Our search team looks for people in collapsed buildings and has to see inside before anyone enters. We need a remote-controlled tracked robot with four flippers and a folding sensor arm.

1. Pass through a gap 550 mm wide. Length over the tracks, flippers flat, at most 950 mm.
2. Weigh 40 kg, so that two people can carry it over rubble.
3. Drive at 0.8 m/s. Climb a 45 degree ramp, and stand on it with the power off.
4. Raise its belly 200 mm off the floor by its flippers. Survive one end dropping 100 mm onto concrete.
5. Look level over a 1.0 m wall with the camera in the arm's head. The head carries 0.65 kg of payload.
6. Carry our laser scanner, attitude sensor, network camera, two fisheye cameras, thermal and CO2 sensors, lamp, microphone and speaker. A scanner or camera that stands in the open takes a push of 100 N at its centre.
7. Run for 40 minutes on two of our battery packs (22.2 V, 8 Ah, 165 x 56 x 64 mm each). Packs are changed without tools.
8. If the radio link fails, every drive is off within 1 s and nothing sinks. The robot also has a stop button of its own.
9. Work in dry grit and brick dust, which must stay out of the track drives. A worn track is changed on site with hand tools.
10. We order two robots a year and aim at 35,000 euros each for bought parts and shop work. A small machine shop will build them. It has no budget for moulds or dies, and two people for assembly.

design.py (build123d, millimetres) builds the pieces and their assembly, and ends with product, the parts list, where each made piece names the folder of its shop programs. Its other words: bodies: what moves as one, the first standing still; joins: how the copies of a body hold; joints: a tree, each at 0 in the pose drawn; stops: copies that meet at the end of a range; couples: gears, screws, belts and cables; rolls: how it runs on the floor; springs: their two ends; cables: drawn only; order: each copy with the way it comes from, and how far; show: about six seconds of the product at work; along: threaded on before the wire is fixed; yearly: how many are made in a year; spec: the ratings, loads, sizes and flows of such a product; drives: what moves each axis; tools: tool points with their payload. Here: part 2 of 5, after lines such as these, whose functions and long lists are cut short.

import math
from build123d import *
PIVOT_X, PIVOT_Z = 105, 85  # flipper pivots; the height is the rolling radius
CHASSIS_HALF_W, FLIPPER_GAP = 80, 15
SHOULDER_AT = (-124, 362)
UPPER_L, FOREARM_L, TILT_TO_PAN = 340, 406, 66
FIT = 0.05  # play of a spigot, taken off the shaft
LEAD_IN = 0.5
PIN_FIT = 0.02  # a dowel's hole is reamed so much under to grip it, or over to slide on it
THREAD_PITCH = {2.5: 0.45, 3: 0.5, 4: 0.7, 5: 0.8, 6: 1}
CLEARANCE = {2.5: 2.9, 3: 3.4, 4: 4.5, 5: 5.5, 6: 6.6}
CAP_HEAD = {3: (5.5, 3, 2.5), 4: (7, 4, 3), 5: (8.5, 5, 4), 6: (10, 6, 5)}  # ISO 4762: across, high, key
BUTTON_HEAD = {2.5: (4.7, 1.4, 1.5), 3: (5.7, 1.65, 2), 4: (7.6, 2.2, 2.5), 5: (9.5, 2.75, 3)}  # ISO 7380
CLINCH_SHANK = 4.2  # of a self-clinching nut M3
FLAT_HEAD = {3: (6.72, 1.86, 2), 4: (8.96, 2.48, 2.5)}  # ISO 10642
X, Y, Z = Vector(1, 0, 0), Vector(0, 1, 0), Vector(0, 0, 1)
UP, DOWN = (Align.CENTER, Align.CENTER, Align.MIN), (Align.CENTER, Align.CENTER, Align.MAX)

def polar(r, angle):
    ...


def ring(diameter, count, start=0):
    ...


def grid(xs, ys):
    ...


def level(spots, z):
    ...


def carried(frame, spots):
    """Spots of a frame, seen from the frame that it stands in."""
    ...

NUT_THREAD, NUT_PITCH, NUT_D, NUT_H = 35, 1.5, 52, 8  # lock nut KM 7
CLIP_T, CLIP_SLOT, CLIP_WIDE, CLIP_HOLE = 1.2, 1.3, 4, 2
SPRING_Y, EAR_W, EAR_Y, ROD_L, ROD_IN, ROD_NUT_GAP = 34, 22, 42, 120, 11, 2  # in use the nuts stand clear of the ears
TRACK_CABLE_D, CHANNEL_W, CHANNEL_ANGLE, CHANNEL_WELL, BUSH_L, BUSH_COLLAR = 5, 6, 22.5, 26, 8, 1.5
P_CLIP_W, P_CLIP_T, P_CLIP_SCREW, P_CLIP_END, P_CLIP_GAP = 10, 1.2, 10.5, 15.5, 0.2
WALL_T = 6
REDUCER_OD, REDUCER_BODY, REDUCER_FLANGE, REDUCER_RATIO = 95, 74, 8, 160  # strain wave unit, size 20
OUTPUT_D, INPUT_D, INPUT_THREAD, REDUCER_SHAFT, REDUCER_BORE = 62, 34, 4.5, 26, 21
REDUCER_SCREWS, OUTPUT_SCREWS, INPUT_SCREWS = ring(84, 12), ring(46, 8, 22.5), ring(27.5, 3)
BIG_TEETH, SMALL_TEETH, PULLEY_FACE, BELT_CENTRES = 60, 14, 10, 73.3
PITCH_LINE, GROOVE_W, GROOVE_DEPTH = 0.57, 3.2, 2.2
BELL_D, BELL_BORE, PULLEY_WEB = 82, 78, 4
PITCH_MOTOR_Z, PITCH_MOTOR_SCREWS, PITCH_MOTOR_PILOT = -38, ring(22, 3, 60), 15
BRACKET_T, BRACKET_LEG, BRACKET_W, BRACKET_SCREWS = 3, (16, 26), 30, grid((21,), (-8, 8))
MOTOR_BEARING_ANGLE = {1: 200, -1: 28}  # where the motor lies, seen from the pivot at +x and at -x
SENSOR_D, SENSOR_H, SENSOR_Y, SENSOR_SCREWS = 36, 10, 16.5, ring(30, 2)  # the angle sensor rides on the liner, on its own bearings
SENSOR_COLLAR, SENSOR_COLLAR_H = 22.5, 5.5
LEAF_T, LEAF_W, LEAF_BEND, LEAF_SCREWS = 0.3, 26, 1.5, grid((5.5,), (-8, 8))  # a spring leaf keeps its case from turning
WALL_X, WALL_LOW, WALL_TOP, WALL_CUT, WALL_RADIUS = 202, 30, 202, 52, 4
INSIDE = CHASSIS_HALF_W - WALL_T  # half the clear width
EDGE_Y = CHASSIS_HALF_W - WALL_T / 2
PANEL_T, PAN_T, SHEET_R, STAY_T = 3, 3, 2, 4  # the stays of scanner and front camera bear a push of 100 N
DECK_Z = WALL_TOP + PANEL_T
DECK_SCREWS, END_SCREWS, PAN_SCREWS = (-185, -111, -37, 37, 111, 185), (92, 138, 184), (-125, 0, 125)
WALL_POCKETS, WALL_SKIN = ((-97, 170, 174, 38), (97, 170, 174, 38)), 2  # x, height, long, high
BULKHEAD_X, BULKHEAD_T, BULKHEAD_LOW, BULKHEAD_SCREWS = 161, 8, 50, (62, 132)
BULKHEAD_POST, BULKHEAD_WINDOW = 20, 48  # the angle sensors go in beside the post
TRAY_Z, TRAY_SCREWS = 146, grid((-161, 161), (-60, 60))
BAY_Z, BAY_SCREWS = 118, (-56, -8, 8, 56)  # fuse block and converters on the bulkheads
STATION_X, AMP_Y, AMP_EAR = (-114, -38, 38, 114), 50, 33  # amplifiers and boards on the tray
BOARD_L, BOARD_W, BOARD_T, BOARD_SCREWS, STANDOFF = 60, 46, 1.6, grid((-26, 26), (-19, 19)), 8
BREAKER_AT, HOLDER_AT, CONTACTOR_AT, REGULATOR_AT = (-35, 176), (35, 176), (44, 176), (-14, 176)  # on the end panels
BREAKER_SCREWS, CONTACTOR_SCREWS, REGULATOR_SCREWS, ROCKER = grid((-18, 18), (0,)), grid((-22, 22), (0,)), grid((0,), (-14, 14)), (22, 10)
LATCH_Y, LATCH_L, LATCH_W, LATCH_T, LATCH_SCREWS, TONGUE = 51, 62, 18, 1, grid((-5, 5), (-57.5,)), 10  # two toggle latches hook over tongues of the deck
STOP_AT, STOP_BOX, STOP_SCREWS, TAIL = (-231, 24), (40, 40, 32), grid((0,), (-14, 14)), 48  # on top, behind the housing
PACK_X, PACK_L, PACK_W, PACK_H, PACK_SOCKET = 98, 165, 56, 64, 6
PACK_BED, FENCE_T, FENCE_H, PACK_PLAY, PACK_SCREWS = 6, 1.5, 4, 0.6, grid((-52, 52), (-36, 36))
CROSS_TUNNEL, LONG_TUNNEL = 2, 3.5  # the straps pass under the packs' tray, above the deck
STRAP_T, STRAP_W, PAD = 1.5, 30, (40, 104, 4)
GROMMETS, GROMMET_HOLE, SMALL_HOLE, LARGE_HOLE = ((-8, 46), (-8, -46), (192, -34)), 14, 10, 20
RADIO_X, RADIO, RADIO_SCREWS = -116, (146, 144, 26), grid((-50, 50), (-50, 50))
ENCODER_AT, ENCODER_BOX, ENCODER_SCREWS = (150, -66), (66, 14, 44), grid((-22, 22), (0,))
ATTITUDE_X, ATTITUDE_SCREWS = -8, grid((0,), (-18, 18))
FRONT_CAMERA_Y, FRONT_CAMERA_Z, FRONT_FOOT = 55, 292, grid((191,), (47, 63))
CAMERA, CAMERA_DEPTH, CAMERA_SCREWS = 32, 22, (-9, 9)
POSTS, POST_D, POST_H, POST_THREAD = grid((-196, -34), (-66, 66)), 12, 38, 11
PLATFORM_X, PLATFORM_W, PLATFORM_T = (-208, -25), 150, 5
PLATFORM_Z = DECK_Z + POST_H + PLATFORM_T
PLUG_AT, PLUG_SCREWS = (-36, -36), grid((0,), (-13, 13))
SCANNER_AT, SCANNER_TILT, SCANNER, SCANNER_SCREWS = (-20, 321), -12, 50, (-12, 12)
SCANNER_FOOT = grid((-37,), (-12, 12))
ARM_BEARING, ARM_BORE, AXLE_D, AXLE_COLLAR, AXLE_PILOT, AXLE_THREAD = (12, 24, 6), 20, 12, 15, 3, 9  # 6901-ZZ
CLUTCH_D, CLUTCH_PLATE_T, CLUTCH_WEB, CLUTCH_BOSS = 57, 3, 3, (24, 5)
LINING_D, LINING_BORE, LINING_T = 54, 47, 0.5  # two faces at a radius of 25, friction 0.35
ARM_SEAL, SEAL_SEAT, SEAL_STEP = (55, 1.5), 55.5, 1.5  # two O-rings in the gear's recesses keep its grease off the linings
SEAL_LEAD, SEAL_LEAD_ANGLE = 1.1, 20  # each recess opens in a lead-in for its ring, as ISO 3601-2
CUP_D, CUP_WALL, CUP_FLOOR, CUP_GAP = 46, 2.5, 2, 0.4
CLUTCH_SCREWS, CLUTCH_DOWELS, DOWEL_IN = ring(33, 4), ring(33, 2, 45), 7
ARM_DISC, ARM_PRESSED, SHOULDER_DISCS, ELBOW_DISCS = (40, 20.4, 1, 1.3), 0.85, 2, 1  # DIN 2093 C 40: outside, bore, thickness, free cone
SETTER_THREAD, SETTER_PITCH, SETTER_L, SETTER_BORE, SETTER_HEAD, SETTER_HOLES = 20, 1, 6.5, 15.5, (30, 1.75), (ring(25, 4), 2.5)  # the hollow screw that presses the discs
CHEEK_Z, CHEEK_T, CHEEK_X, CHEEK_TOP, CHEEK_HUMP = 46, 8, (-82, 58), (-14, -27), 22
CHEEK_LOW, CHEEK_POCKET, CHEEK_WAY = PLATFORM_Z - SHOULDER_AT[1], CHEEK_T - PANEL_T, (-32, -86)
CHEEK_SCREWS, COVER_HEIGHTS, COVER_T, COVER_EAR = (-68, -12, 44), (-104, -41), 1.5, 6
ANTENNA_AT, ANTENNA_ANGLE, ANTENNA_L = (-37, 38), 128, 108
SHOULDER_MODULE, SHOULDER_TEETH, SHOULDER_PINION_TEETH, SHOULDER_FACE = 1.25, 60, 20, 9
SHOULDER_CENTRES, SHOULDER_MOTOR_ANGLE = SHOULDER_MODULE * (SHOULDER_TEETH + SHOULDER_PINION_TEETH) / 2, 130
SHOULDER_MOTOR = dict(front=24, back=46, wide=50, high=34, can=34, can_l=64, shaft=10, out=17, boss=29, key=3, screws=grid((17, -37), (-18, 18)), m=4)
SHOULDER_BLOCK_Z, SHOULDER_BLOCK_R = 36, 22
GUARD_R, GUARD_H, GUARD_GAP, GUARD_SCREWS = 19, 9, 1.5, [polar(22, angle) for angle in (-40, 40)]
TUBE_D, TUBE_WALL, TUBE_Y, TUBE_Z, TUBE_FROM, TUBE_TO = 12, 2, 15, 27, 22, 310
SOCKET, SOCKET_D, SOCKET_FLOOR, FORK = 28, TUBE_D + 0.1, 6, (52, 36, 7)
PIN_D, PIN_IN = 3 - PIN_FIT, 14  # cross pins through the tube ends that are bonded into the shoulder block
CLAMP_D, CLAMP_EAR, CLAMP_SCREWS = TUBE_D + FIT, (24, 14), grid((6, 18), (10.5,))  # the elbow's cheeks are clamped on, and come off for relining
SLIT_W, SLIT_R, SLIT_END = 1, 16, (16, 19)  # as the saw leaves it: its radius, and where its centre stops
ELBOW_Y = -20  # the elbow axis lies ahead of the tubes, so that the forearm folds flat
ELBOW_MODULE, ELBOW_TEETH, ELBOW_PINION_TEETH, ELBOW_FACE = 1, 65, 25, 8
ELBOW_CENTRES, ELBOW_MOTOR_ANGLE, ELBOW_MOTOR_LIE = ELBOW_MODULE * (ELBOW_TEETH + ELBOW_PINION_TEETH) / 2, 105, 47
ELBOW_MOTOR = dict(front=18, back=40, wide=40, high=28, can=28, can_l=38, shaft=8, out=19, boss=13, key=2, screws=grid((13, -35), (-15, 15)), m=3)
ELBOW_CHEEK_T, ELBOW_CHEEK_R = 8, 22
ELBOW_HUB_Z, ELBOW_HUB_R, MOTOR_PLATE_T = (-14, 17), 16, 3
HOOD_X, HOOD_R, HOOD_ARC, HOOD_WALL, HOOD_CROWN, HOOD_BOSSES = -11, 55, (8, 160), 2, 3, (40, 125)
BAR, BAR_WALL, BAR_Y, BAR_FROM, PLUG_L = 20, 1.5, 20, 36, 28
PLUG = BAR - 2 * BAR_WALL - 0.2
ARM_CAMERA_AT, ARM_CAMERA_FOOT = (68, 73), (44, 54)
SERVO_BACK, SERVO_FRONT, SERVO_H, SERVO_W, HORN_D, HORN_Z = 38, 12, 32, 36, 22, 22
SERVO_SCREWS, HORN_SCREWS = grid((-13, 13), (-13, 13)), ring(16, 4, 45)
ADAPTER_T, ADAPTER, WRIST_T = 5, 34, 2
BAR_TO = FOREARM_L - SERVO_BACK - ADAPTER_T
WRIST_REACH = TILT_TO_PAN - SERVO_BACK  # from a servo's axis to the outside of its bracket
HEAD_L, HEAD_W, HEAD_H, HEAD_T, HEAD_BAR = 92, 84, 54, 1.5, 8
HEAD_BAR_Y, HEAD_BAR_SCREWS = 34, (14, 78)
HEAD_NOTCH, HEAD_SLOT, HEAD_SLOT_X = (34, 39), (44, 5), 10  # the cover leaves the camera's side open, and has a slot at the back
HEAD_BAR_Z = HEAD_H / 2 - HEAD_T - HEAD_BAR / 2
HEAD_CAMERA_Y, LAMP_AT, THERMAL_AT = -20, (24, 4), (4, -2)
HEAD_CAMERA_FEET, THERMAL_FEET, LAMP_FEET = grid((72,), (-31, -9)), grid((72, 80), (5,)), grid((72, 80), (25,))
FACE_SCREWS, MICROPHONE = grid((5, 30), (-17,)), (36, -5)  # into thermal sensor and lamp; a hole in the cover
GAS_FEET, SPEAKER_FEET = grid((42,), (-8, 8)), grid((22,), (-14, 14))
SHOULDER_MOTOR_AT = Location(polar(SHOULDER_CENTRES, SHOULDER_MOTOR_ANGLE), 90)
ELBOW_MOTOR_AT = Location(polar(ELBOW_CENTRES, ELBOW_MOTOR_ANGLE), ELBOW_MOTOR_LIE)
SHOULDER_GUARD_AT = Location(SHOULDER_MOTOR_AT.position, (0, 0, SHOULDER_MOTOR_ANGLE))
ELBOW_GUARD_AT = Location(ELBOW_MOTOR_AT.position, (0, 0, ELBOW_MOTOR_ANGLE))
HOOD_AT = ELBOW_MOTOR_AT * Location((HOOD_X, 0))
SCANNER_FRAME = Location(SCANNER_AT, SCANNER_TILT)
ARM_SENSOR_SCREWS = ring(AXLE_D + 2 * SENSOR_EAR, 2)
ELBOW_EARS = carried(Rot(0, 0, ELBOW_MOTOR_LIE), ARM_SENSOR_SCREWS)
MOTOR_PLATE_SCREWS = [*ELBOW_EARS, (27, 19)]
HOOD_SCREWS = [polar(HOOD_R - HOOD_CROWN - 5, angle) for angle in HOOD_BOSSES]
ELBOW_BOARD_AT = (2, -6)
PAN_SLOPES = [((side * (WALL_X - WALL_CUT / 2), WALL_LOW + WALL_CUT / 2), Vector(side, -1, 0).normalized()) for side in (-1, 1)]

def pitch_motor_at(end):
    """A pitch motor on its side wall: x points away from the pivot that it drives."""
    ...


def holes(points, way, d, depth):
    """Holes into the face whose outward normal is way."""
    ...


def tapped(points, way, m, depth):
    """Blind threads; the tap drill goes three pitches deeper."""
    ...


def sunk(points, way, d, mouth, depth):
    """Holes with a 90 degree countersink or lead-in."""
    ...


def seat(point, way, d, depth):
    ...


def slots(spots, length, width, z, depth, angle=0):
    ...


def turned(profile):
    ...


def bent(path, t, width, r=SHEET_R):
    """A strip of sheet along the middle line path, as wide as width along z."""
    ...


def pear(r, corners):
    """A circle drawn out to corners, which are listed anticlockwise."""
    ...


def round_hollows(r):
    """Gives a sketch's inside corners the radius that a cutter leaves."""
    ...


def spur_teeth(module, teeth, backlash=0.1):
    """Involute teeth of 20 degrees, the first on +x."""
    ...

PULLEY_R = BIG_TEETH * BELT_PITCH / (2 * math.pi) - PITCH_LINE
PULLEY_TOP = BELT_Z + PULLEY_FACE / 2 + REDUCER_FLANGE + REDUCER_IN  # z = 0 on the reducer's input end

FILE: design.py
REDUCER_PULLEY = [(REDUCER_BORE / 2, -PULLEY_WEB), (22, -PULLEY_WEB, LEAD_IN), (22, 0.5), (BELL_D / 2, 0.5, 1), (BELL_D / 2, PULLEY_TOP - PULLEY_FACE), (PULLEY_R, PULLEY_TOP - PULLEY_FACE),
                  (PULLEY_R, PULLEY_TOP), (BELL_BORE / 2, PULLEY_TOP, LEAD_IN), (BELL_BORE / 2, PULLEY_WEB), ((INPUT_D + FIT) / 2, PULLEY_WEB, LEAD_IN), ((INPUT_D + FIT) / 2, 0), (REDUCER_BORE / 2, 0)]


def make_reducer_pulley():  # a bell over the reducer's body
    with BuildPart() as pulley:
        turned(REDUCER_PULLEY)
        with BuildSketch(Plane.XY.offset(PULLEY_TOP)):
            with PolarLocations(PULLEY_R, BIG_TEETH):
                SlotOverall(2 * GROOVE_DEPTH, GROOVE_W)
        extrude(amount=-PULLEY_FACE, mode=Mode.SUBTRACT)
        holes(level(INPUT_SCREWS, 0), Z, CLEARANCE[3], PULLEY_WEB)
    return pulley.part


def make_pitch_motor_bracket():
    near, far = BRACKET_LEG
    with BuildPart() as bracket:
        with BuildSketch():
            Circle(BRACKET_W / 2)
            Rectangle(far, BRACKET_W, align=(Align.MIN, Align.CENTER))
        extrude(amount=BRACKET_T)
        with Locations(((near + far) / 2, 0)):
            Box(far - near, BRACKET_W, -PITCH_MOTOR_Z, align=UP)
        seat((0, 0, 0), -Z, PITCH_MOTOR_PILOT, BRACKET_T)
        holes(level(PITCH_MOTOR_SCREWS, BRACKET_T), Z, CLEARANCE[3], BRACKET_T)
        tapped(level(BRACKET_SCREWS, -PITCH_MOTOR_Z), Z, 4, 10)
    return bracket.part


LEAF_FOOT = BULKHEAD_X + BULKHEAD_T / 2 - PIVOT_X
SENSOR_BRACKET = [(0, SENSOR_Y - LEAF_T / 2), (LEAF_FOOT + LEAF_T / 2, SENSOR_Y - LEAF_T / 2), (LEAF_FOOT + LEAF_T / 2, 1)]


def make_sensor_bracket():  # the pivot's axis is y; it yields every way but round that axis
    with BuildPart() as bracket:
        bent(SENSOR_BRACKET, LEAF_T, LEAF_W, LEAF_BEND)
        with BuildSketch(Plane.XZ.offset(-SENSOR_Y)):
            Circle(SENSOR_D / 2 + 1)
        extrude(amount=LEAF_T)
        holes([(0, SENSOR_Y, 0)], Y, SENSOR_COLLAR + 1, LEAF_T)
        holes([(x, SENSOR_Y, z) for x, z in SENSOR_SCREWS], Y, CLEARANCE[3], LEAF_T)
        holes([(LEAF_FOOT, y, z) for y, z in LEAF_SCREWS], -X, CLEARANCE[3], LEAF_T)
    return bracket.part


# ---------------------------------------------------------------- chassis pieces
def make_side_wall():  # both walls are one piece, turned about Z
    edge = WALL_T / 2
    with BuildPart() as wall:
        with BuildSketch() as shape:
            right = [(WALL_X - WALL_CUT, WALL_LOW), (WALL_X, WALL_LOW + WALL_CUT), (WALL_X, WALL_TOP)]
            Polygon(*right, *[(-x, y) for x, y in right[::-1]], align=None)
            fillet(shape.vertices().group_by(Axis.Y)[0], WALL_RADIUS)
        extrude(amount=WALL_T)
        with BuildSketch():
            for x, y, length, height in WALL_POCKETS:
                with Locations((x, y)):
                    RectangleRounded(length, height, 8)
        extrude(amount=WALL_T - WALL_SKIN, mode=Mode.SUBTRACT)
        for end in (-1, 1):
            seat((end * PIVOT_X, PIVOT_Z, 0), -Z, REDUCER_BODY, WALL_T)
            holes([(end * PIVOT_X + x, PIVOT_Z + y, 0) for x, y in REDUCER_SCREWS], -Z, 3, WALL_T)
            slots(carried(pitch_motor_at(end), BRACKET_SCREWS), CLEARANCE[4] + 3, CLEARANCE[4], 0, WALL_T, MOTOR_BEARING_ANGLE[end])  # belt tension
            holes([(end * BULKHEAD_X, y, 0) for y in BULKHEAD_SCREWS], -Z, CLEARANCE[4], WALL_T)
            tapped([(end * WALL_X, y, edge) for y in END_SCREWS], X * end, 3, 7)
        tapped([(x, WALL_TOP, edge) for x in DECK_SCREWS], Y, 3, 7)
        tapped([(x, WALL_LOW, edge) for x in PAN_SCREWS], -Y, 3, 7)
        for spot, way in PAN_SLOPES:
            tapped([(*spot, edge)], way, 3, 7)
    return wall.part


def make_bulkhead():
    with BuildPart() as plate:
        with BuildSketch():
            with Locations((0, (BULKHEAD_LOW + TRAY_Z) / 2)):
                Rectangle(2 * INSIDE, TRAY_Z - BULKHEAD_LOW)
            with Locations(*[(side * (BULKHEAD_POST + BULKHEAD_WINDOW) / 2, PIVOT_Z) for side in (-1, 1)]):
                RectangleRounded(BULKHEAD_WINDOW, BULKHEAD_WINDOW, 8, mode=Mode.SUBTRACT)
            with Locations((-32, 127), (32, 127)):
                RectangleRounded(32, 22, 8, mode=Mode.SUBTRACT)
        extrude(amount=BULKHEAD_T)
        for side in (-1, 1):
            tapped([(side * INSIDE, y, BULKHEAD_T / 2) for y in BULKHEAD_SCREWS], X * side, 4, 9.5)
        tapped([(y, TRAY_Z, BULKHEAD_T / 2) for _, y in TRAY_SCREWS[:2]], Y, 3, 7)
        threads = [(x, BAY_Z) for x in BAY_SCREWS] + [(side * x, PIVOT_Z + y) for x, y in LEAF_SCREWS for side in (-1, 1)]
        holes(level(threads, BULKHEAD_T), Z, 3, BULKHEAD_T)
    return plate.part


PAN_CORNER = WALL_X - WALL_CUT + PAN_T / 2 * math.tan(math.radians(22.5))
PAN_RISE = WALL_CUT + 0.2  # its ends come within 0.3 of the end panels, and a bead of sealant closes the seams
BELLY_PAN = [(side * (PAN_CORNER + rise), WALL_LOW - PAN_T / 2 + rise) for side, rise in ((-1, PAN_RISE), (-1, 0), (1, 0), (1, PAN_RISE))]
PAN_HOLES = [([(x, WALL_LOW - PAN_T, z) for x, z in grid(PAN_SCREWS, (-EDGE_Y, EDGE_Y))], -Y)] + [([Vector(*spot, z) + way * PAN_T for z in (-EDGE_Y, EDGE_Y)], way) for spot, way in PAN_SLOPES]


def make_belly_pan():  # the robot's skid: it carries nothing, and bends 0.7 mm under the whole weight
    with BuildPart() as pan:
        bent(BELLY_PAN, PAN_T, 2 * CHASSIS_HALF_W + 2, WALL_RADIUS)
        for points, way in PAN_HOLES:
            holes(points, way, CLEARANCE[3], PAN_T)
    return pan.part


PANEL_SCREWS = grid((-EDGE_Y, EDGE_Y), END_SCREWS)


def end_panel(units):
    with BuildPart() as panel:
        with Locations((0, (WALL_LOW + WALL_CUT + WALL_TOP) / 2)):
            Box(2 * CHASSIS_HALF_W + 2, WALL_TOP - WALL_LOW - WALL_CUT, PANEL_T, align=UP)
        for spots in [PANEL_SCREWS, *[carried(Location(at), screws) for at, screws in units]]:
            holes(level(spots, PANEL_T), Z, CLEARANCE[3], PANEL_T)
    return panel.part


def make_front_panel():
    blank = end_panel([(CONTACTOR_AT, CONTACTOR_SCREWS), (REGULATOR_AT, REGULATOR_SCREWS)])
    with BuildPart() as panel:
        add(blank)
        holes([(side * LATCH_Y + x, DECK_Z + y, PANEL_T) for side in (-1, 1) for x, y in LATCH_SCREWS], Z, 3, PANEL_T)
    return panel.part


def make_rear_panel():
    blank = end_panel([(BREAKER_AT, BREAKER_SCREWS), (HOLDER_AT, CONTACTOR_SCREWS)])
    with BuildPart() as panel:
        add(blank)
        with BuildSketch():  # for the breaker's rocker
            with Locations(BREAKER_AT):
                RectangleRounded(ROCKER[0] + 1, ROCKER[1] + 1, 1)
        extrude(amount=PANEL_T, mode=Mode.SUBTRACT)
    return panel.part


AMP_PLACES = grid(STATION_X, (-AMP_Y, AMP_Y))
AMP_SCREWS = grid((-AMP_EAR, AMP_EAR), (0,))


def make_tray():  # spreads the amplifiers' heat
    with BuildPart() as tray:
        with BuildSketch():
            RectangleRounded(2 * BULKHEAD_X + BULKHEAD_T + 2, 2 * INSIDE - 2, 3)
            with Locations((-76, 0), (0, 0), (76, 0)):  # cables from below
                SlotOverall(50, 13, rotation=90, mode=Mode.SUBTRACT)
        extrude(amount=PANEL_T)
        holes(level(TRAY_SCREWS, PANEL_T), Z, CLEARANCE[3], PANEL_T)
        threads = [(x + u, y + v) for x, y in AMP_PLACES for u, v in AMP_SCREWS] + [(x + u, v) for x in STATION_X for u, v in BOARD_SCREWS]
        holes(level(threads, PANEL_T), Z, 3, PANEL_T)
    return tray.part


def make_controller_board():
    with BuildPart() as board:
        Box(BOARD_L, BOARD_W, BOARD_T, align=UP)
        holes(level(BOARD_SCREWS, BOARD_T), Z, 3.2, BOARD_T)
    return board.part


DECK_UNITS = [*carried(Location((RADIO_X, 0)), RADIO_SCREWS), *carried(Location(ENCODER_AT), ENCODER_SCREWS), *carried(Location((ATTITUDE_X, 0)), ATTITUDE_SCREWS),
              *carried(Location((PACK_X, 0)), PACK_SCREWS), *FRONT_FOOT]


def make_deck():
    with BuildPart() as deck:
        with BuildSketch():
            RectangleRounded(2 * (WALL_X + PANEL_T), 2 * CHASSIS_HALF_W + 2, 2)
            with Locations(*grid((WALL_X + PANEL_T,), (-LATCH_Y, LATCH_Y))):  # for the latches' bails
                RectangleRounded(2 * TONGUE, TONGUE, 2)
        extrude(amount=PANEL_T)
        for spots, d in ((grid(DECK_SCREWS, (-EDGE_Y, EDGE_Y)) + DECK_UNITS, CLEARANCE[3]), (POSTS, CLEARANCE[5]), (GROMMETS, GROMMET_HOLE)):
            holes(level(spots, PANEL_T), Z, d, PANEL_T)
    return deck.part


def make_battery_tray():  # the straps are pushed through its tunnels from outside, so the deck stays closed
    length, width, way = PACK_L + PACK_PLAY, 2 * PACK_W + PACK_PLAY, STRAP_W + 2
    with BuildPart() as tray:
        with BuildSketch():
            RectangleRounded(length + 2 * FENCE_T, width + 2 * FENCE_T, 2 + FENCE_T)
            with Locations(*[(side * (PACK_L + way) / 2, 0) for side in (-1, 1)], *[(0, side * (PACK_W + way / 2)) for side in (-1, 1)]):  # the straps rise here
                Rectangle(way, way, mode=Mode.SUBTRACT)
        extrude(amount=PACK_BED + FENCE_H)
        with BuildSketch(Plane.XY.offset(PACK_BED)):
            RectangleRounded(length, width, 2)
        extrude(amount=FENCE_H, mode=Mode.SUBTRACT)
        Box(length, way, LONG_TUNNEL, align=UP, mode=Mode.SUBTRACT)
        Box(way, width, CROSS_TUNNEL, align=UP, mode=Mode.SUBTRACT)
        holes(level(PACK_SCREWS, 0), -Z, 4, PACK_BED - FENCE_T)  # blind, for inserts: no metal faces the packs
    return tray.part


PLATFORM_POST = [(0, 0), (POST_D / 2, 0, LEAD_IN), (POST_D / 2, POST_H, LEAD_IN), (0, POST_H)]


def make_platform_post():
    with BuildPart() as post:
        turned(PLATFORM_POST)
        tapped([(0, 0, 0)], -Z, 5, POST_THREAD)
        tapped([(0, 0, POST_H)], Z, 5, POST_THREAD)
    return post.part


CHEEK_FEET = [(SHOULDER_AT[0] + x, side * (CHEEK_Z + CHEEK_T / 2)) for x, side in grid(CHEEK_SCREWS, (-1, 1))]
ARM_BOARD_X, PLATFORM_WAY = -172, (-136, 33)  # the board lies behind the shoulder, where a driver reaches it


def make_platform():
    with BuildPart() as platform:
        with BuildSketch():
            with Locations((sum(PLATFORM_X) / 2, 0)):
                RectangleRounded(PLATFORM_X[1] - PLATFORM_X[0], PLATFORM_W, 5)
            with Locations((PLATFORM_X[0], STOP_AT[1])):  # a tail for the stop button
                RectangleRounded(2 * TAIL, TAIL, 5)
            with Locations(PLATFORM_WAY, (PLATFORM_WAY[0], -PLATFORM_WAY[1])):  # cables into the housing
                SlotOverall(70, 14, mode=Mode.SUBTRACT)
        extrude(amount=PLATFORM_T)
        threads = carried(Location((ARM_BOARD_X, 0)), BOARD_SCREWS) + carried(Location(PLUG_AT), PLUG_SCREWS)
        for spots, d in ((POSTS, CLEARANCE[5]), (CHEEK_FEET, CLEARANCE[4]), (SCANNER_FOOT + carried(Location(STOP_AT), STOP_SCREWS), CLEARANCE[3]), (threads, 3), ([PLUG_AT], 12)):
            holes(level(spots, PLATFORM_T), Z, d, PLATFORM_T)
    return platform.part


SHELF = carried(SCANNER_FRAME, [(x, -(SCANNER + STAY_T) / 2) for x in (-27, 23)])
SCANNER_BRACKET = [(PLATFORM_X[1] - 2, PLATFORM_Z + STAY_T / 2), (SHELF[0][0], PLATFORM_Z + STAY_T / 2), *SHELF]
SCANNER_FEET = [(15, -SCANNER / 2, z) for z in SCANNER_SCREWS]


def make_scanner_bracket():
    with BuildPart() as bracket:
        bent(SCANNER_BRACKET, STAY_T, 36, STAY_T)
        holes([(x, PLATFORM_Z, z) for x, z in SCANNER_FOOT], -Y, 3, STAY_T)
        holes(carried(SCANNER_FRAME, SCANNER_FEET), Vector(polar(1, 90 + SCANNER_TILT)), CLEARANCE[3], STAY_T)
    return bracket.part


FRONT_CAMERA_X = WALL_X + PANEL_T + 2
FRONT_CAMERA_BRACKET = [(FRONT_CAMERA_X - 24, DECK_Z + STAY_T / 2), (FRONT_CAMERA_X - STAY_T / 2, DECK_Z + STAY_T / 2), (FRONT_CAMERA_X - STAY_T / 2, FRONT_CAMERA_Z + 12)]


def make_front_camera_bracket():
    with BuildPart() as bracket:
        bent(FRONT_CAMERA_BRACKET, STAY_T, 30, STAY_T)
        holes([(x, DECK_Z, FRONT_CAMERA_Y - y) for x, y in FRONT_FOOT], -Y, 3, STAY_T)
        holes([(FRONT_CAMERA_X, FRONT_CAMERA_Z, z) for z in CAMERA_SCREWS], X, CLEARANCE[3], STAY_T)
    return bracket.part


# ---------------------------------------------------------------- arm pieces
def shoulder_cheek(inside):
    """A side of the raised housing, about the shoulder axis; its inner face is z = 0 and looks toward inside (1 or -1)."""
    (back, front), (back_top, front_top), way = CHEEK_X, CHEEK_TOP, Z * inside
    with BuildPart() as cheek:
        with BuildSketch() as shape:
            Polygon((back, CHEEK_LOW), (front, CHEEK_LOW), (front, front_top), (CHEEK_HUMP * 0.7, CHEEK_HUMP * 0.7), (-CHEEK_HUMP * 0.7, CHEEK_HUMP * 0.7), (-50, back_top), (back, back_top), align=None)
            Circle(CHEEK_HUMP)
            if inside > 0:  # carries the motor
                with Locations(SHOULDER_MOTOR_AT * Location((-15, 0))):
                    RectangleRounded(82, 54, 12)
        extrude(amount=CHEEK_T, dir=-way)
        with BuildSketch():
            with Locations(((back + front) / 2, -67)):
                RectangleRounded(front - back - 22, 60, 9)
        extrude(amount=CHEEK_POCKET, dir=-way, mode=Mode.SUBTRACT)
        seat((0, 0, 0), way, AXLE_D, AXLE_PILOT)
        holes([(0, 0, 0)], way, CLEARANCE[5], CHEEK_T)
        tapped([(x, CHEEK_LOW, -inside * CHEEK_T / 2) for x in CHEEK_SCREWS], -Y, 4, 9)
        for x, edge in ((back, -X), (front, X)):
            tapped([(x, y, -inside * CHEEK_T / 2) for y in COVER_HEIGHTS], edge, 3, 7)
        if inside > 0:
            holes(level(carried(SHOULDER_GUARD_AT, GUARD_SCREWS), 0), way, 3, CHEEK_T)
            holes([SHOULDER_MOTOR_AT.position], way, SHOULDER_MOTOR["boss"], CHEEK_T)
            holes([(*CHEEK_WAY, 0)], way, GROMMET_HOLE, CHEEK_T)  # the motor's cable
            sunk(level(carried(SHOULDER_MOTOR_AT, SHOULDER_MOTOR["screws"]), 0), way, CLEARANCE[4], FLAT_HEAD[4][0], CHEEK_T)
    return cheek.part


def make_right_shoulder_cheek():
    return shoulder_cheek(-1)


def make_left_shoulder_cheek():
    return shoulder_cheek(1)


def cover_path(x, top, inward, roof):
    x, top = x - inward * COVER_T / 2, top - COVER_T / 2
    return [(x, CHEEK_LOW + 0.5), (x, top), (x + inward * roof, top)]


REAR_COVER, FRONT_COVER, COVER_W = cover_path(CHEEK_X[0], CHEEK_TOP[0], 1, 34), cover_path(CHEEK_X[1], CHEEK_TOP[1], -1, 22), 2 * CHEEK_Z - 0.6
REAR_FACE, FRONT_FACE = CHEEK_X[0] - COVER_T, CHEEK_X[1] + COVER_T
COVER_SCREWS = grid(COVER_HEIGHTS, (-CHEEK_Z - CHEEK_T / 2, CHEEK_Z + CHEEK_T / 2))
COVER_HOLE = (-72, 34)  # the arm's cables enter the housing here, and leave it through the open top


def housing_cover(path, face, way, opening, d):
    """Its wall is screwed on the cheeks' edges from outside; its roof lies between them."""
    with BuildPart() as cover:
        bent(path, COVER_T, 2 * (CHEEK_Z + CHEEK_T))
        with Locations(*[(face, path[-1][1] - COVER_EAR, side * (COVER_W / 2 + CHEEK_T)) for side in (-1, 1)]):
            Box(100, 2 * COVER_EAR, 2 * CHEEK_T, align=(Align.CENTER, Align.MIN, Align.CENTER), mode=Mode.SUBTRACT)
        holes([(face, y, z) for y, z in COVER_SCREWS], way, CLEARANCE[3], COVER_T)
        holes([(face, *opening)], way, d, COVER_T)
    return cover.part


def make_rear_cover():
    return housing_cover(REAR_COVER, REAR_FACE, -X, ANTENNA_AT, 6.5)  # SMA socket


def make_front_cover():
    return housing_cover(FRONT_COVER, FRONT_FACE, X, COVER_HOLE, LARGE_HOLE)


def axle_profile(half, collar):
    """A fixed axle between two cheeks; its collar bears on the left bearing's inner ring."""
    pilot, end = (AXLE_D - FIT) / 2, half + AXLE_PILOT
    return [(0, -end), (pilot, -end, LEAD_IN), (pilot, -half), ((AXLE_COLLAR - FIT) / 2, -half), ((AXLE_COLLAR - FIT) / 2, collar), (AXLE_D / 2, collar),
            (AXLE_D / 2, half - 1), (pilot, half), (pilot, end, LEAD_IN), (0, end)]

SHOULDER_AXLE, ELBOW_AXLE = axle_profile(CHEEK_Z, -SHOULDER_BLOCK_Z), axle_profile(TUBE_Z, ELBOW_HUB_Z[0])


def arm_axle(profile):
    with BuildPart() as axle:
        turned(profile)
        for side in (-1, 1):
            tapped([(0, 0, side * profile[-1][1])], Z * side, 5, AXLE_THREAD)
    return axle.part


def make_shoulder_axle():
    return arm_axle(SHOULDER_AXLE)


def make_elbow_axle():
    return arm_axle(ELBOW_AXLE)


def spacer_profile(length):
    """A sleeve between two bearings' outer rings, set with retaining compound."""
    outside = (ARM_BEARING[1] - FIT) / 2
    return [(ARM_BORE / 2, 0), (outside, 0, 0.4), (outside, length, 0.4), (ARM_BORE / 2, length)]


SHOULDER_SPACER = spacer_profile(2 * (SHOULDER_BLOCK_Z - ARM_BEARING[2]))
ELBOW_SPACER = spacer_profile(ELBOW_HUB_Z[1] - ELBOW_HUB_Z[0] - 2 * ARM_BEARING[2])


def make_shoulder_spacer():
    with BuildPart() as spacer:
        turned(SHOULDER_SPACER)
    return spacer.part


def make_elbow_spacer():
    with BuildPart() as spacer:
        turned(ELBOW_SPACER)
    return spacer.part


SHOULDER_DOWELS = [(x, -y) for x, y in CLUTCH_DOWELS]  # the clutch lies face down on the block


def make_shoulder_block():
    end, half = TUBE_FROM + SOCKET, SHOULDER_BLOCK_Z
    with BuildPart() as block:
        extrude(pear(SHOULDER_BLOCK_R, [(end, TUBE_Y - 9), (end, TUBE_Y + 9)]), amount=half, both=True)
        with BuildSketch(Plane.XZ):  # between the two sockets
            with Locations((end, 0)):
                RectangleRounded(*FORK)
        extrude(amount=2 * SHOULDER_BLOCK_R, both=True, mode=Mode.SUBTRACT)
        for side in (-1, 1):  # one bore takes both bearings
            seat((0, 0, side * half), Z * side, ARM_BEARING[1], 2 * half)
        tapped(level(CLUTCH_SCREWS, -half), -Z, 3, 7)
        holes(level(SHOULDER_DOWELS, -half), -Z, 5 - PIN_FIT, DOWEL_IN)
        holes(level(SHOULDER_DOWELS, -half), -Z, 4.8, DOWEL_IN + 1.5)  # the drill goes deeper than the reamer
        tapped(level(carried(Rot(0, 0, 90), ARM_SENSOR_SCREWS), half), Z, 3, 7)
        for side in (-1, 1):
            seat((end, TUBE_Y, side * TUBE_Z), X, SOCKET_D, SOCKET)
            holes([(TUBE_FROM + PIN_IN, TUBE_Y, side * half)], Z * side, PIN_D, 18)
    return block.part


# A slip clutch, from the link's face at z = 0: plate, lining, the gear's web, lining, and the cup that the disc springs press.
WEB_MIDDLE = CLUTCH_PLATE_T + LINING_T + CLUTCH_WEB / 2
CUP_LOW, CUP_FACE = CLUTCH_PLATE_T + CUP_GAP, WEB_MIDDLE + CLUTCH_WEB / 2 + LINING_T
CUP_BORE, CUP_RECESS = CLUTCH_BOSS[0] + 0.1, ARM_DISC[0] + 0.6
CLUTCH_PLATE = [(SETTER_THREAD / 2, 0), (CLUTCH_D / 2, 0), (CLUTCH_D / 2, CLUTCH_PLATE_T - SEAL_STEP), (SEAL_SEAT / 2, CLUTCH_PLATE_T - SEAL_STEP), (SEAL_SEAT / 2, CLUTCH_PLATE_T, 0.3),
                (CLUTCH_BOSS[0] / 2, CLUTCH_PLATE_T), (CLUTCH_BOSS[0] / 2, CLUTCH_BOSS[1], 0.3), (SETTER_THREAD / 2, CLUTCH_BOSS[1])]
CLUTCH_CUP = [(CUP_BORE / 2, CUP_LOW), ((CUP_D - FIT) / 2, CUP_LOW, 0.3), ((CUP_D - FIT) / 2, CUP_FACE), (SEAL_SEAT / 2, CUP_FACE, 0.3), (SEAL_SEAT / 2, CUP_FACE + SEAL_STEP),
              (CLUTCH_D / 2, CUP_FACE + SEAL_STEP), (CLUTCH_D / 2, CUP_FACE + CUP_WALL), (CUP_RECESS / 2, CUP_FACE + CUP_WALL), (CUP_RECESS / 2, CUP_LOW + CUP_FLOOR),
              (CUP_BORE / 2, CUP_LOW + CUP_FLOOR)]
CLUTCH_SETTER = [(SETTER_BORE / 2, -SETTER_L), (SETTER_THREAD / 2, -SETTER_L, 0.6), (SETTER_THREAD / 2, 0), (SETTER_HEAD[0] / 2, 0), (SETTER_HEAD[0] / 2, SETTER_HEAD[1]),
                 (SETTER_BORE / 2, SETTER_HEAD[1])]


def make_clutch_plate():  # at the shoulder it also holds the left bearing's outer ring
    with BuildPart() as plate:
        turned(CLUTCH_PLATE)
        sunk(level(CLUTCH_SCREWS, CLUTCH_PLATE_T), Z, CLEARANCE[3], FLAT_HEAD[3][0], CLUTCH_PLATE_T)
        holes(level(CLUTCH_DOWELS, CLUTCH_PLATE_T), Z, 5 + PIN_FIT, CLUTCH_PLATE_T)
    return plate.part


def make_clutch_cup():  # it centres the gear, and slides on the dowels
    with BuildPart() as cup:
        turned(CLUTCH_CUP)
        holes(level(CLUTCH_DOWELS, CUP_LOW + CUP_FLOOR), Z, 5 + PIN_FIT, CUP_FLOOR)
    return cup.part


def make_clutch_setter():  # the axle passes through it; a pin spanner sets it once the left cheek is off
    with BuildPart() as setter:
        turned(CLUTCH_SETTER)
        holes(level(SETTER_HOLES[0], SETTER_HEAD[1]), Z, SETTER_HOLES[1], SETTER_HEAD[1])
    return setter.part


def gear_profile(module, teeth, face):
    tip, recess, low, high = module * (teeth / 2 + 1), CLUTCH_D / 2 + 0.5, (face - CLUTCH_WEB) / 2, (face + CLUTCH_WEB) / 2
    mouth = recess + SEAL_LEAD * math.tan(math.radians(SEAL_LEAD_ANGLE))
    return [(CUP_D / 2, low), (recess, low), (recess, SEAL_LEAD), (mouth, 0), (tip, 0), (tip, face), (mouth, face), (recess, face - SEAL_LEAD), (recess, high), (CUP_D / 2, high)]


SHOULDER_GEAR, ELBOW_GEAR = gear_profile(SHOULDER_MODULE, SHOULDER_TEETH, SHOULDER_FACE), gear_profile(ELBOW_MODULE, ELBOW_TEETH, ELBOW_FACE)
SHOULDER_GEAR_R = SHOULDER_GEAR[4][0]


def ring_gear(profile, module, teeth, face):
    with BuildPart() as gear:
        turned(profile)
        extrude(spur_teeth(module, teeth), amount=face, dir=Z, mode=Mode.INTERSECT)
    return gear.part


def make_shoulder_gear():
    return ring_gear(SHOULDER_GEAR, SHOULDER_MODULE, SHOULDER_TEETH, SHOULDER_FACE)


def make_elbow_gear():
    return ring_gear(ELBOW_GEAR, ELBOW_MODULE, ELBOW_TEETH, ELBOW_FACE)


def pinion_profile(module, teeth, face, bore, hub):
    tip = module * (teeth / 2 + 1)
    return [(bore / 2, 0, 0.3), (tip, 0), (tip, face), (hub / 2, face), (hub / 2, face + PINION_HUB, LEAD_IN), (bore / 2, face + PINION_HUB, 0.3)]


PINION_HUB = 6
SHOULDER_PINION = pinion_profile(SHOULDER_MODULE, SHOULDER_PINION_TEETH, SHOULDER_FACE, SHOULDER_MOTOR["shaft"], 20)
ELBOW_PINION = pinion_profile(ELBOW_MODULE, ELBOW_PINION_TEETH, ELBOW_FACE, ELBOW_MOTOR["shaft"], 18)


def keyway_top(motor):  # DIN 6885
    return motor["shaft"] / 2 + {2: 1, 3: 1.4}[motor["key"]]


def pinion(profile, module, teeth, face, motor):
    with BuildPart() as gear:
        turned(profile)
        extrude(spur_teeth(module, teeth), amount=face + PINION_HUB, dir=Z, mode=Mode.INTERSECT)
        Box(keyway_top(motor), motor["key"], face + PINION_HUB, align=(Align.MIN, Align.CENTER, Align.MIN), mode=Mode.SUBTRACT)
        holes([(0, profile[3][0], face + PINION_HUB / 2)], Y, 3, profile[3][0])  # set screw
    return gear.part


def make_shoulder_pinion():
    return pinion(SHOULDER_PINION, SHOULDER_MODULE, SHOULDER_PINION_TEETH, SHOULDER_FACE, SHOULDER_MOTOR)


def make_elbow_pinion():
    return pinion(ELBOW_PINION, ELBOW_MODULE, ELBOW_PINION_TEETH, ELBOW_FACE, ELBOW_MOTOR)


def make_pinion_guard():  # keeps fingers out of the mesh, at shoulder and elbow; x points away from the gear
    with BuildPart() as guard:
        with BuildSketch():
            Circle(GUARD_R)
            with Locations(*GUARD_SCREWS):
                Circle(4.5)
            Circle(SHOULDER_PINION[1][0] + GUARD_GAP, mode=Mode.SUBTRACT)
            with Locations((-SHOULDER_CENTRES, 0)):
                Circle(SHOULDER_GEAR_R + GUARD_GAP, mode=Mode.SUBTRACT)
        extrude(amount=GUARD_H)
        holes(level(GUARD_SCREWS, GUARD_H), Z, 3.6, GUARD_H)
    return guard.part


TUBE_L = TUBE_TO - TUBE_FROM


def make_arm_tube():
    with BuildPart() as tube:
        with BuildSketch(Plane.YZ):
            Circle(TUBE_D / 2)
            Circle(TUBE_D / 2 - TUBE_WALL, mode=Mode.SUBTRACT)
        extrude(amount=TUBE_L)
        holes([(PIN_IN, 0, TUBE_D / 2)], Z, PIN_D, TUBE_D)
    return tube.part


SOCKET_X, SOCKET_Y = TUBE_TO - UPPER_L, TUBE_Y - ELBOW_Y  # the tube's end, seen from the elbow axis
ELBOW_BOARD_SCREWS = carried(Location(ELBOW_BOARD_AT), BOARD_SCREWS)


CLAMP_AT = Location((SOCKET_X - SOCKET, SOCKET_Y))  # the socket's mouth


def elbow_cheek_outline():
    plate = pear(ELBOW_CHEEK_R, [(SOCKET_X + SOCKET_FLOOR, SOCKET_Y + 8), (SOCKET_X - SOCKET, SOCKET_Y + 8), (SOCKET_X - SOCKET, SOCKET_Y - 8)])
    boss = clamp_outline()
    with BuildSketch() as shape:
        add([plate, boss])
    return shape.sketch


def clamp_outline():
    (length, out), half = CLAMP_EAR, ELBOW_CHEEK_T
    with BuildSketch() as shape:
        with Locations(CLAMP_AT):
            end = SOCKET + SOCKET_FLOOR
            Polygon((0, -half), (end, -half), (end, half), (length, out), (0, out), align=None)
    return shape.sketch


def elbow_cheek(side):
    """About the elbow axis; z = 0 is the inner face, on the tube's centre line. side: 1 right, -1 left."""
    way, mouth, screws = Z * side, SOCKET_X - SOCKET, carried(CLAMP_AT, CLAMP_SCREWS)
    shape, boss = elbow_cheek_outline(), clamp_outline()
    with BuildPart() as cheek:
        extrude(shape, amount=ELBOW_CHEEK_T, dir=way)
        extrude(boss, amount=ELBOW_CHEEK_T, both=True)
        if side > 0:  # the wing that carries the elbow's board
            with BuildSketch(Plane.XY.offset(ELBOW_CHEEK_T)):
                with Locations(ELBOW_BOARD_AT):
                    RectangleRounded(BOARD_L + 2, BOARD_W + 2, 5)
                add(shape)
                round_hollows(7)
            extrude(amount=-ELBOW_CHEEK_T / 2)
            holes(level(ELBOW_BOARD_SCREWS, ELBOW_CHEEK_T), Z, 3, ELBOW_CHEEK_T)
        else:
            holes(level(CLUTCH_SCREWS, 0), Z, 3, ELBOW_CHEEK_T)
            holes(level(CLUTCH_DOWELS, 0), Z, 5 - PIN_FIT, ELBOW_CHEEK_T)
        seat((0, 0, 0), -way, AXLE_D, AXLE_PILOT)
        holes([(0, 0, 0)], -way, CLEARANCE[5], ELBOW_CHEEK_T)
        seat((mouth, SOCKET_Y, 0), -X, CLAMP_D, SOCKET)
        holes(level(screws, side * ELBOW_CHEEK_T), way, CLEARANCE[3], ELBOW_CHEEK_T)
        holes(level(screws, -side * ELBOW_CHEEK_T), -way, 3, ELBOW_CHEEK_T)
        slots([(mouth, SOCKET_Y + SLIT_END[1])], 2 * (SLIT_END[0] + SLIT_R), 2 * SLIT_R, -SLIT_W / 2, SLIT_W)
    return cheek.part


def make_right_elbow_cheek():
    return elbow_cheek(1)


def make_left_elbow_cheek():
    return elbow_cheek(-1)


def elbow_hub_outline():
    with BuildSketch() as shape:
        SlotCenterToCenter(12, 2 * ELBOW_HUB_R, rotation=ELBOW_MOTOR_LIE)
        Polygon((0, -8), (BAR_FROM - 8, BAR_Y - BAR / 2), (BAR_FROM, BAR_Y - BAR / 2), (BAR_FROM, BAR_Y + BAR / 2), (20, BAR_Y + BAR / 2), (0, 12), align=None)
        round_hollows(7)
    return shape.sketch


def make_elbow_hub():
    low, high = ELBOW_HUB_Z
    with BuildPart() as hub:
        with BuildSketch(Plane.XY.offset(low)):
            add(elbow_hub_outline())
        extrude(amount=high - low)
        with Locations((BAR_FROM, BAR_Y)):  # enters the forearm
            Box(PLUG_L, PLUG, PLUG, align=(Align.MIN, Align.CENTER, Align.CENTER))
        for z, way in ((low, -Z), (high, Z)):  # one bore takes both bearings
            seat((0, 0, z), way, ARM_BEARING[1], high - low)
        tapped(level(ELBOW_EARS, high), Z, 3, 7)
        tapped(level(MOTOR_PLATE_SCREWS, low), -Z, 3, 7)
        tapped([(x, BAR_Y + PLUG / 2, 0) for x in ARM_CAMERA_FOOT], Y, 3, 8)
    return hub.part


def make_elbow_motor_plate():  # it is also the hood's left wall
    first, last = HOOD_ARC
    with BuildPart() as plate:
        with BuildSketch():
            with BuildLine():
                a, b, c = carried(HOOD_AT, [polar(HOOD_R - HOOD_CROWN, angle) for angle in (first, (first + last) / 2, last)])
                ThreePointArc(a, b, c)
                Polyline(c, *carried(ELBOW_MOTOR_AT, [(-46, -18)]), (-16, -16), (-4, -20), (BAR_FROM - 2, BAR_Y - 8), (BAR_FROM - 2, BAR_Y + 8), *carried(ELBOW_MOTOR_AT, [(21, -14)]), a)
            make_face()
        extrude(amount=MOTOR_PLATE_T)
        holes([(0, 0, 0)], -Z, ARM_BORE, MOTOR_PLATE_T)  # holds the bearing's outer ring
        holes([ELBOW_MOTOR_AT.position], -Z, ELBOW_MOTOR["boss"] + 0.2, MOTOR_PLATE_T)
        holes(level(carried(ELBOW_GUARD_AT, GUARD_SCREWS), 0), -Z, 3, MOTOR_PLATE_T)
        screws = MOTOR_PLATE_SCREWS + carried(ELBOW_MOTOR_AT, ELBOW_MOTOR["screws"]) + carried(HOOD_AT, HOOD_SCREWS)
        sunk(level(screws, 0), -Z, CLEARANCE[3], FLAT_HEAD[3][0], MOTOR_PLATE_T)
    return plate.part


def make_elbow_hood():
    (first, last), (low, high), edge = HOOD_ARC, ELBOW_HUB_Z, HOOD_R - HOOD_CROWN
    with BuildPart() as hood:
        with BuildSketch(Plane.XZ.rotated((0, 0, first))):
            with BuildLine():
                outer = ThreePointArc((edge, low), (HOOD_R, (low + high) / 2), (edge, high))
                inner = ThreePointArc((edge - HOOD_WALL, low), (HOOD_R - HOOD_WALL, (low + high) / 2), (edge - HOOD_WALL, high))
                Line(outer @ 0, inner @ 0)
                Line(outer @ 1, inner @ 1)
            make_face()
        revolve(axis=Axis.Z, revolution_arc=last - first)
        with BuildSketch(Plane.XY.offset(high)):  # skirt over the motor's can
            with BuildLine():
                rim = CenterArc((0, 0), edge - 1, 80, last - 80)
                Line(rim @ 1, (-46, -6))
                Line((-46, -6), (-14, -6))
                ThreePointArc((-14, -6), (-10, 24), rim @ 0)
            make_face()
        extrude(amount=-HOOD_WALL)
        with Locations(*level(HOOD_SCREWS, low)):
            Cylinder(4.5, 10, align=UP)
        holes(level(HOOD_SCREWS, low), -Z, 4, 7)
    return hood.part


BAR_L, ADAPTER_SCREWS = BAR_TO - BAR_FROM, (8, 18)


def make_forearm_tube():
    with BuildPart() as tube:
        with BuildSketch(Plane.YZ):
            Rectangle(BAR, BAR)
            Rectangle(BAR - 2 * BAR_WALL, BAR - 2 * BAR_WALL, mode=Mode.SUBTRACT)
        extrude(amount=BAR_L)
        holes([(x, BAR / 2, 0) for x in [x - BAR_FROM for x in ARM_CAMERA_FOOT] + [BAR_L - x for x in ADAPTER_SCREWS]], Y, CLEARANCE[3], BAR_WALL)
    return tube.part


ARM_CAMERA_BRACKET = [(BAR_FROM + 2, BAR_Y + (BAR + PANEL_T) / 2), (ARM_CAMERA_AT[0] - PANEL_T / 2, BAR_Y + (BAR + PANEL_T) / 2), (ARM_CAMERA_AT[0] - PANEL_T / 2, ARM_CAMERA_AT[1] + 12)]


def make_arm_camera_bracket():
    with BuildPart() as bracket:
        bent(ARM_CAMERA_BRACKET, PANEL_T, 28, PANEL_T)
        holes([(x, BAR_Y + BAR / 2, 0) for x in ARM_CAMERA_FOOT], -Y, CLEARANCE[3], PANEL_T)
        holes([(*ARM_CAMERA_AT, z) for z in CAMERA_SCREWS], X, CLEARANCE[3], PANEL_T)
    return bracket.part


def make_wrist_adapter():
    with BuildPart() as adapter:
        with BuildSketch():
            RectangleRounded(ADAPTER, ADAPTER, 3)
        extrude(amount=ADAPTER_T)
        with BuildSketch(Plane.XY.offset(ADAPTER_T)):
            RectangleRounded(PLUG, PLUG, 1)
        extrude(amount=PLUG_L - 4)
        holes(level(SERVO_SCREWS, ADAPTER_T), Z, CLEARANCE[3], ADAPTER_T)
        tapped([(0, PLUG / 2, ADAPTER_T + z) for z in ADAPTER_SCREWS], Y, 3, 8)
    return adapter.part


WRIST_BRACKET = [(x, side * (HORN_Z + WRIST_T / 2)) for x, side in ((-14, -1), (WRIST_REACH - WRIST_T / 2, -1), (WRIST_REACH - WRIST_T / 2, 1), (-14, 1))]


def make_wrist_bracket():  # the servo's axis is y
    with BuildPart() as bracket:
        bent(WRIST_BRACKET, WRIST_T, ADAPTER)
        fillet(bracket.edges().filter_by(Axis.Y).group_by(Axis.X)[0], 14)
        holes([(x, HORN_Z + WRIST_T, z) for x, z in HORN_SCREWS], Y, CLEARANCE[2.5], 2 * (HORN_Z + WRIST_T))
        holes([(WRIST_REACH, y, z) for y, z in SERVO_SCREWS], X, CLEARANCE[3], WRIST_T)
    return bracket.part


HEAD_TOP, HEAD_FLOOR = HEAD_H / 2 - HEAD_T, HEAD_T - HEAD_H / 2  # the inside faces
HEAD_CHASSIS = [(HEAD_T / 2, HEAD_TOP), (HEAD_T / 2, HEAD_FLOOR - HEAD_T / 2), (HEAD_L - HEAD_T / 2, HEAD_FLOOR - HEAD_T / 2), (HEAD_L - HEAD_T / 2, HEAD_TOP)]
HEAD_INSIDE = HEAD_W - 2 * HEAD_T - 0.6
HEAD_COVER = [(side * (HEAD_W - HEAD_T) / 2, z) for side, z in ((-1, -HEAD_H / 2), (-1, HEAD_TOP + HEAD_T / 2), (1, HEAD_TOP + HEAD_T / 2), (1, -HEAD_H / 2))]
HEAD_WAY = (29, 0)  # the head's cable enters the back wall here


def make_head_chassis():  # x forward, y up, z to the right
    with BuildPart() as chassis:
        bent(HEAD_CHASSIS, HEAD_T, HEAD_INSIDE)
        with BuildSketch(Plane.XZ.offset(-HEAD_TOP)):  # its top corners clear the cover's bends
            with GridLocations(1, HEAD_INSIDE, 1, 2):
                Rectangle(2 * HEAD_L, 3)
        extrude(amount=1.5, mode=Mode.SUBTRACT)
        holes([(HEAD_L, HEAD_BAR_Z, side * HEAD_BAR_Y) for side in (-1, 1)], X, CLEARANCE[3], HEAD_L)
        holes([(HEAD_L, z, -y) for y, z in FACE_SCREWS], X, CLEARANCE[3], HEAD_T)
        holes([(0, y, z) for y, z in SERVO_SCREWS], -X, CLINCH_SHANK, HEAD_T)
        holes([(0, HEAD_WAY[1], -HEAD_WAY[0])], -X, SMALL_HOLE, HEAD_T)
        with BuildSketch(Plane.YZ.offset(HEAD_L)):  # the camera's window
            with Locations((-4, -HEAD_CAMERA_Y)):
                RectangleRounded(26, 26, 3)
        extrude(amount=-HEAD_T, mode=Mode.SUBTRACT)
        for (y, z), d in ((LAMP_AT, 15), (THERMAL_AT, 10)):
            holes([(HEAD_L, z, -y)], X, d, HEAD_T)
        holes([(x, HEAD_FLOOR, -y) for x, y in HEAD_CAMERA_FEET + THERMAL_FEET + LAMP_FEET + GAS_FEET + SPEAKER_FEET], Y, CLEARANCE[3], HEAD_T)
        holes([(SPEAKER_FEET[0][0] + x, HEAD_FLOOR, y) for x, y in [(0, 0), *ring(12, 6)]], Y, 3.4, HEAD_T)  # sound
        holes([(GAS_FEET[0][0] + 14, HEAD_FLOOR, -8)], Y, 6, HEAD_T)  # the gas sensor's lead
    return chassis.part


def make_head_cover():  # x to the left, y up, z forward from the head's middle
    with BuildPart() as cover:
        bent(HEAD_COVER, HEAD_T, HEAD_L, HEAD_T)
        holes([(y, HEAD_H / 2, x - HEAD_L / 2) for x, y in grid(HEAD_BAR_SCREWS, (-HEAD_BAR_Y, HEAD_BAR_Y))], Y, CLEARANCE[3], HEAD_T)
        holes([(MICROPHONE[1], HEAD_H / 2, MICROPHONE[0] - HEAD_L / 2)], Y, 6, HEAD_T)
        with BuildSketch(Plane.YZ.offset(-HEAD_W / 2)):
            with Locations((-HEAD_H / 2, HEAD_L / 2)):
                RectangleRounded(2 * HEAD_NOTCH[1], 2 * HEAD_NOTCH[0], 4)
        extrude(amount=HEAD_T, mode=Mode.SUBTRACT)
        with BuildSketch(Plane.XZ.offset(-HEAD_H / 2)):
            with Locations((0, HEAD_SLOT_X - HEAD_L / 2)):
                SlotOverall(*HEAD_SLOT)
        extrude(amount=HEAD_T, mode=Mode.SUBTRACT)
    return cover.part


def make_head_bar():
    with BuildPart() as bar:
        with Locations((HEAD_L / 2, 0)):
            Box(HEAD_L - 2 * HEAD_T, HEAD_BAR, HEAD_BAR)
        tapped([(HEAD_T, 0, 0)], -X, 3, 6)
        tapped([(HEAD_L - HEAD_T, 0, 0)], X, 3, 6)
        holes([(x, 0, HEAD_BAR / 2) for x in HEAD_BAR_SCREWS], Z, 3, HEAD_BAR)
    return bar.part


# ---------------------------------------------------------------- bought units: their outsides only
def female(points, way, m, depth):
    return [{"male": False, "d": m, "pitch": THREAD_PITCH[m], "from": tuple(Vector(p)), "to": tuple(Vector(p) - way * depth)} for p in points]


def drums(*steps):
    """Round steps (diameter, from, to) along z."""
    for d, low, high in steps:
        with Locations((0, 0, low)):
            Cylinder(d / 2, high - low, align=UP)


def key_socket(top, across, depth):
    with BuildSketch(Plane.XY.offset(top)) as socket:
        RegularPolygon(across / 2, 6, major_radius=False)
    extrude(socket.sketch, amount=-depth, mode=Mode.SUBTRACT)


def make_cap_screw(m, length):
    head, high, key = CAP_HEAD[m]
    with BuildPart() as screw:
        turned([(0, -length), (m / 2, -length, 0.12 * m), (m / 2, 0), (head / 2, 0), (head / 2, high, 0.1 * m), (0, high)])
        key_socket(high, key, 0.55 * high)
    return screw.part


def make_button_screw(m, length):
    head, high, key = BUTTON_HEAD[m]
    with BuildPart() as screw:
        with BuildSketch(Plane.XZ):
            with BuildLine():
                Polyline((0.2 * head, high), (0, high), (0, -length), (0.38 * m, -length), (m / 2, 0.12 * m - length), (m / 2, 0), (head / 2, 0), (head / 2, 0.15 * high))
                ThreePointArc((head / 2, 0.15 * high), (0.37 * head, 0.67 * high), (0.2 * head, high))
            make_face()
        revolve(axis=Axis.Z)
        key_socket(high, key, 0.6 * high)
    return screw.part


def make_flat_screw(m, length):
    head, high, key = FLAT_HEAD[m]
    with BuildPart() as screw:
        turned([(0, -length), (m / 2, -length, 0.1 * m), (m / 2, -high), (head / 2, 0), (0, 0)])
        key_socket(0, key, 0.7 * high)
    return screw.part


def make_set_screw(m, length):
    with BuildPart() as screw:
        turned([(0, -length), (m / 2, -length, 0.12 * m), (m / 2, 0), (0, 0)])
        key_socket(0, m / 2, 0.4 * length)
    return screw.part


def make_dowel(d, length):
    with BuildPart() as pin:
        turned([(0, 0), (d / 2, 0, 0.1 * d), (d / 2, length, 0.1 * d), (0, length)])
    return pin.part


def make_circlip(size):
    groove, back, lug, gap = size
    inner, across = groove / 2, (gap + CLIP_WIDE) / 2
    with BuildPart() as clip:
        with BuildSketch() as flat:
            with Locations((0, 0.2 * back)):
                Circle(inner + 0.8 * back)
            with Locations((-across, -0.6 * inner), (across, -0.6 * inner)):  # lugs
                Rectangle(CLIP_WIDE, inner + lug, align=(Align.CENTER, Align.MAX))
            Circle(inner + lug, mode=Mode.INTERSECT)
            Circle(inner, mode=Mode.SUBTRACT)
            Rectangle(gap, inner + 2 * lug, align=(Align.CENTER, Align.MAX), mode=Mode.SUBTRACT)
            fillet(flat.vertices(), 0.15 * back)
            with Locations(*grid((-across, across), (-math.sqrt((inner + lug - CLIP_HOLE) ** 2 - across**2),))):  # for the pliers
                Circle(CLIP_HOLE / 2, mode=Mode.SUBTRACT)
        extrude(amount=CLIP_T)
    return clip.part


def make_disc_spring(size, pressed):  # as fitted: its free cone is pressed down by so much
    outside, bore, t, cone = size
    with BuildPart() as disc:
        turned([(outside / 2, 0), (outside / 2, t), (bore / 2, t + cone - pressed), (bore / 2, cone - pressed)])
    return disc.part


def make_o_ring(bore, cord):
    with BuildPart() as seal:
        Torus((bore + cord) / 2, cord / 2)
    return seal.part


def make_slotted_nut():
    with BuildPart() as nut:
        turned([(NUT_THREAD / 2, 0), (NUT_D / 2 - 4, 0), (NUT_D / 2, 2.3), (NUT_D / 2, NUT_H), (NUT_THREAD / 2, NUT_H)])
        with PolarLocations(NUT_D / 2, 4):  # for a hook spanner
            Box(4, 5, NUT_H, align=UP, mode=Mode.SUBTRACT)
    return nut.part


def make_draw_rod():
    with BuildPart() as rod:
        turned([(0, -ROD_L), (3, -ROD_L, 0.6), (3, 0), (0, 0)])
    return rod.part


def make_draw_nut():
    blank = make_panel_nut(6, 10, 5.2)
    with BuildPart() as nut:
        add(blank)
        turned([(3, 5.2), (4.7, 5.2), (4.7, 7, 0.7), (3, 7)])  # the collar of its nylon ring
    return nut.part


def make_p_clip():  # the cable runs along y, and the screw stands at +x
    loop, bend = (TRACK_CABLE_D + P_CLIP_T) / 2, 1 + P_CLIP_T / 2
    middle, upper = loop + P_CLIP_T / 2, 1.5 * P_CLIP_T + P_CLIP_GAP
    fall = math.degrees(math.asin((middle - upper - bend) / (loop + bend)))
    knee = polar(loop + bend, fall)[0]
    with BuildPart() as clip:
        with BuildLine(Plane.XZ) as path:
            Line((P_CLIP_END, P_CLIP_T / 2), (0, P_CLIP_T / 2))
            CenterArc((0, middle), loop, -90, -270 - fall)
            CenterArc((knee, upper + bend), bend, 180 - fall, 90 + fall)
            Line((knee, upper), (P_CLIP_END, upper))
        with BuildSketch(Plane(origin=(P_CLIP_END, 0, P_CLIP_T / 2), x_dir=Y, z_dir=-X)):
            Rectangle(P_CLIP_W, P_CLIP_T)
        sweep(path=path.line)
        with Locations((P_CLIP_SCREW, 0)):
            Hole(2.2)
        fillet(clip.edges().filter_by(Axis.Z).group_by(Axis.X)[-1], 0.4 * P_CLIP_W)
    return clip.part


# A toggle latch, shut: y is up, with 0 on top of the tongue that its bail holds down.
LATCH_PIVOT, LATCH_EAR, LATCH_CLEAR, LATCH_RIVET, BAIL_PIVOT, BAIL_D = (-24, 6.2), 3.5, 10, 3, (-29, 4.6), 2


def make_latch_base():
    with BuildPart() as base:
        with BuildSketch():
            with Locations((0, -LATCH_L)):
                RectangleRounded(LATCH_W, LATCH_L + LATCH_PIVOT[0] + LATCH_EAR, 2, align=(Align.CENTER, Align.MIN))
        extrude(amount=LATCH_T)
        with BuildSketch(Plane.YZ):  # carries the lever
            with Locations(LATCH_PIVOT):
                Circle(LATCH_EAR)
                Rectangle(2 * LATCH_EAR, LATCH_PIVOT[1], align=(Align.CENTER, Align.MAX))
        extrude(amount=LATCH_CLEAR / 2, both=True)
        holes([(LATCH_CLEAR / 2, *LATCH_PIVOT)], X, LATCH_RIVET + FIT, LATCH_CLEAR)
        holes(level(LATCH_SCREWS, LATCH_T), Z, 3.2, LATCH_T)
    return base.part
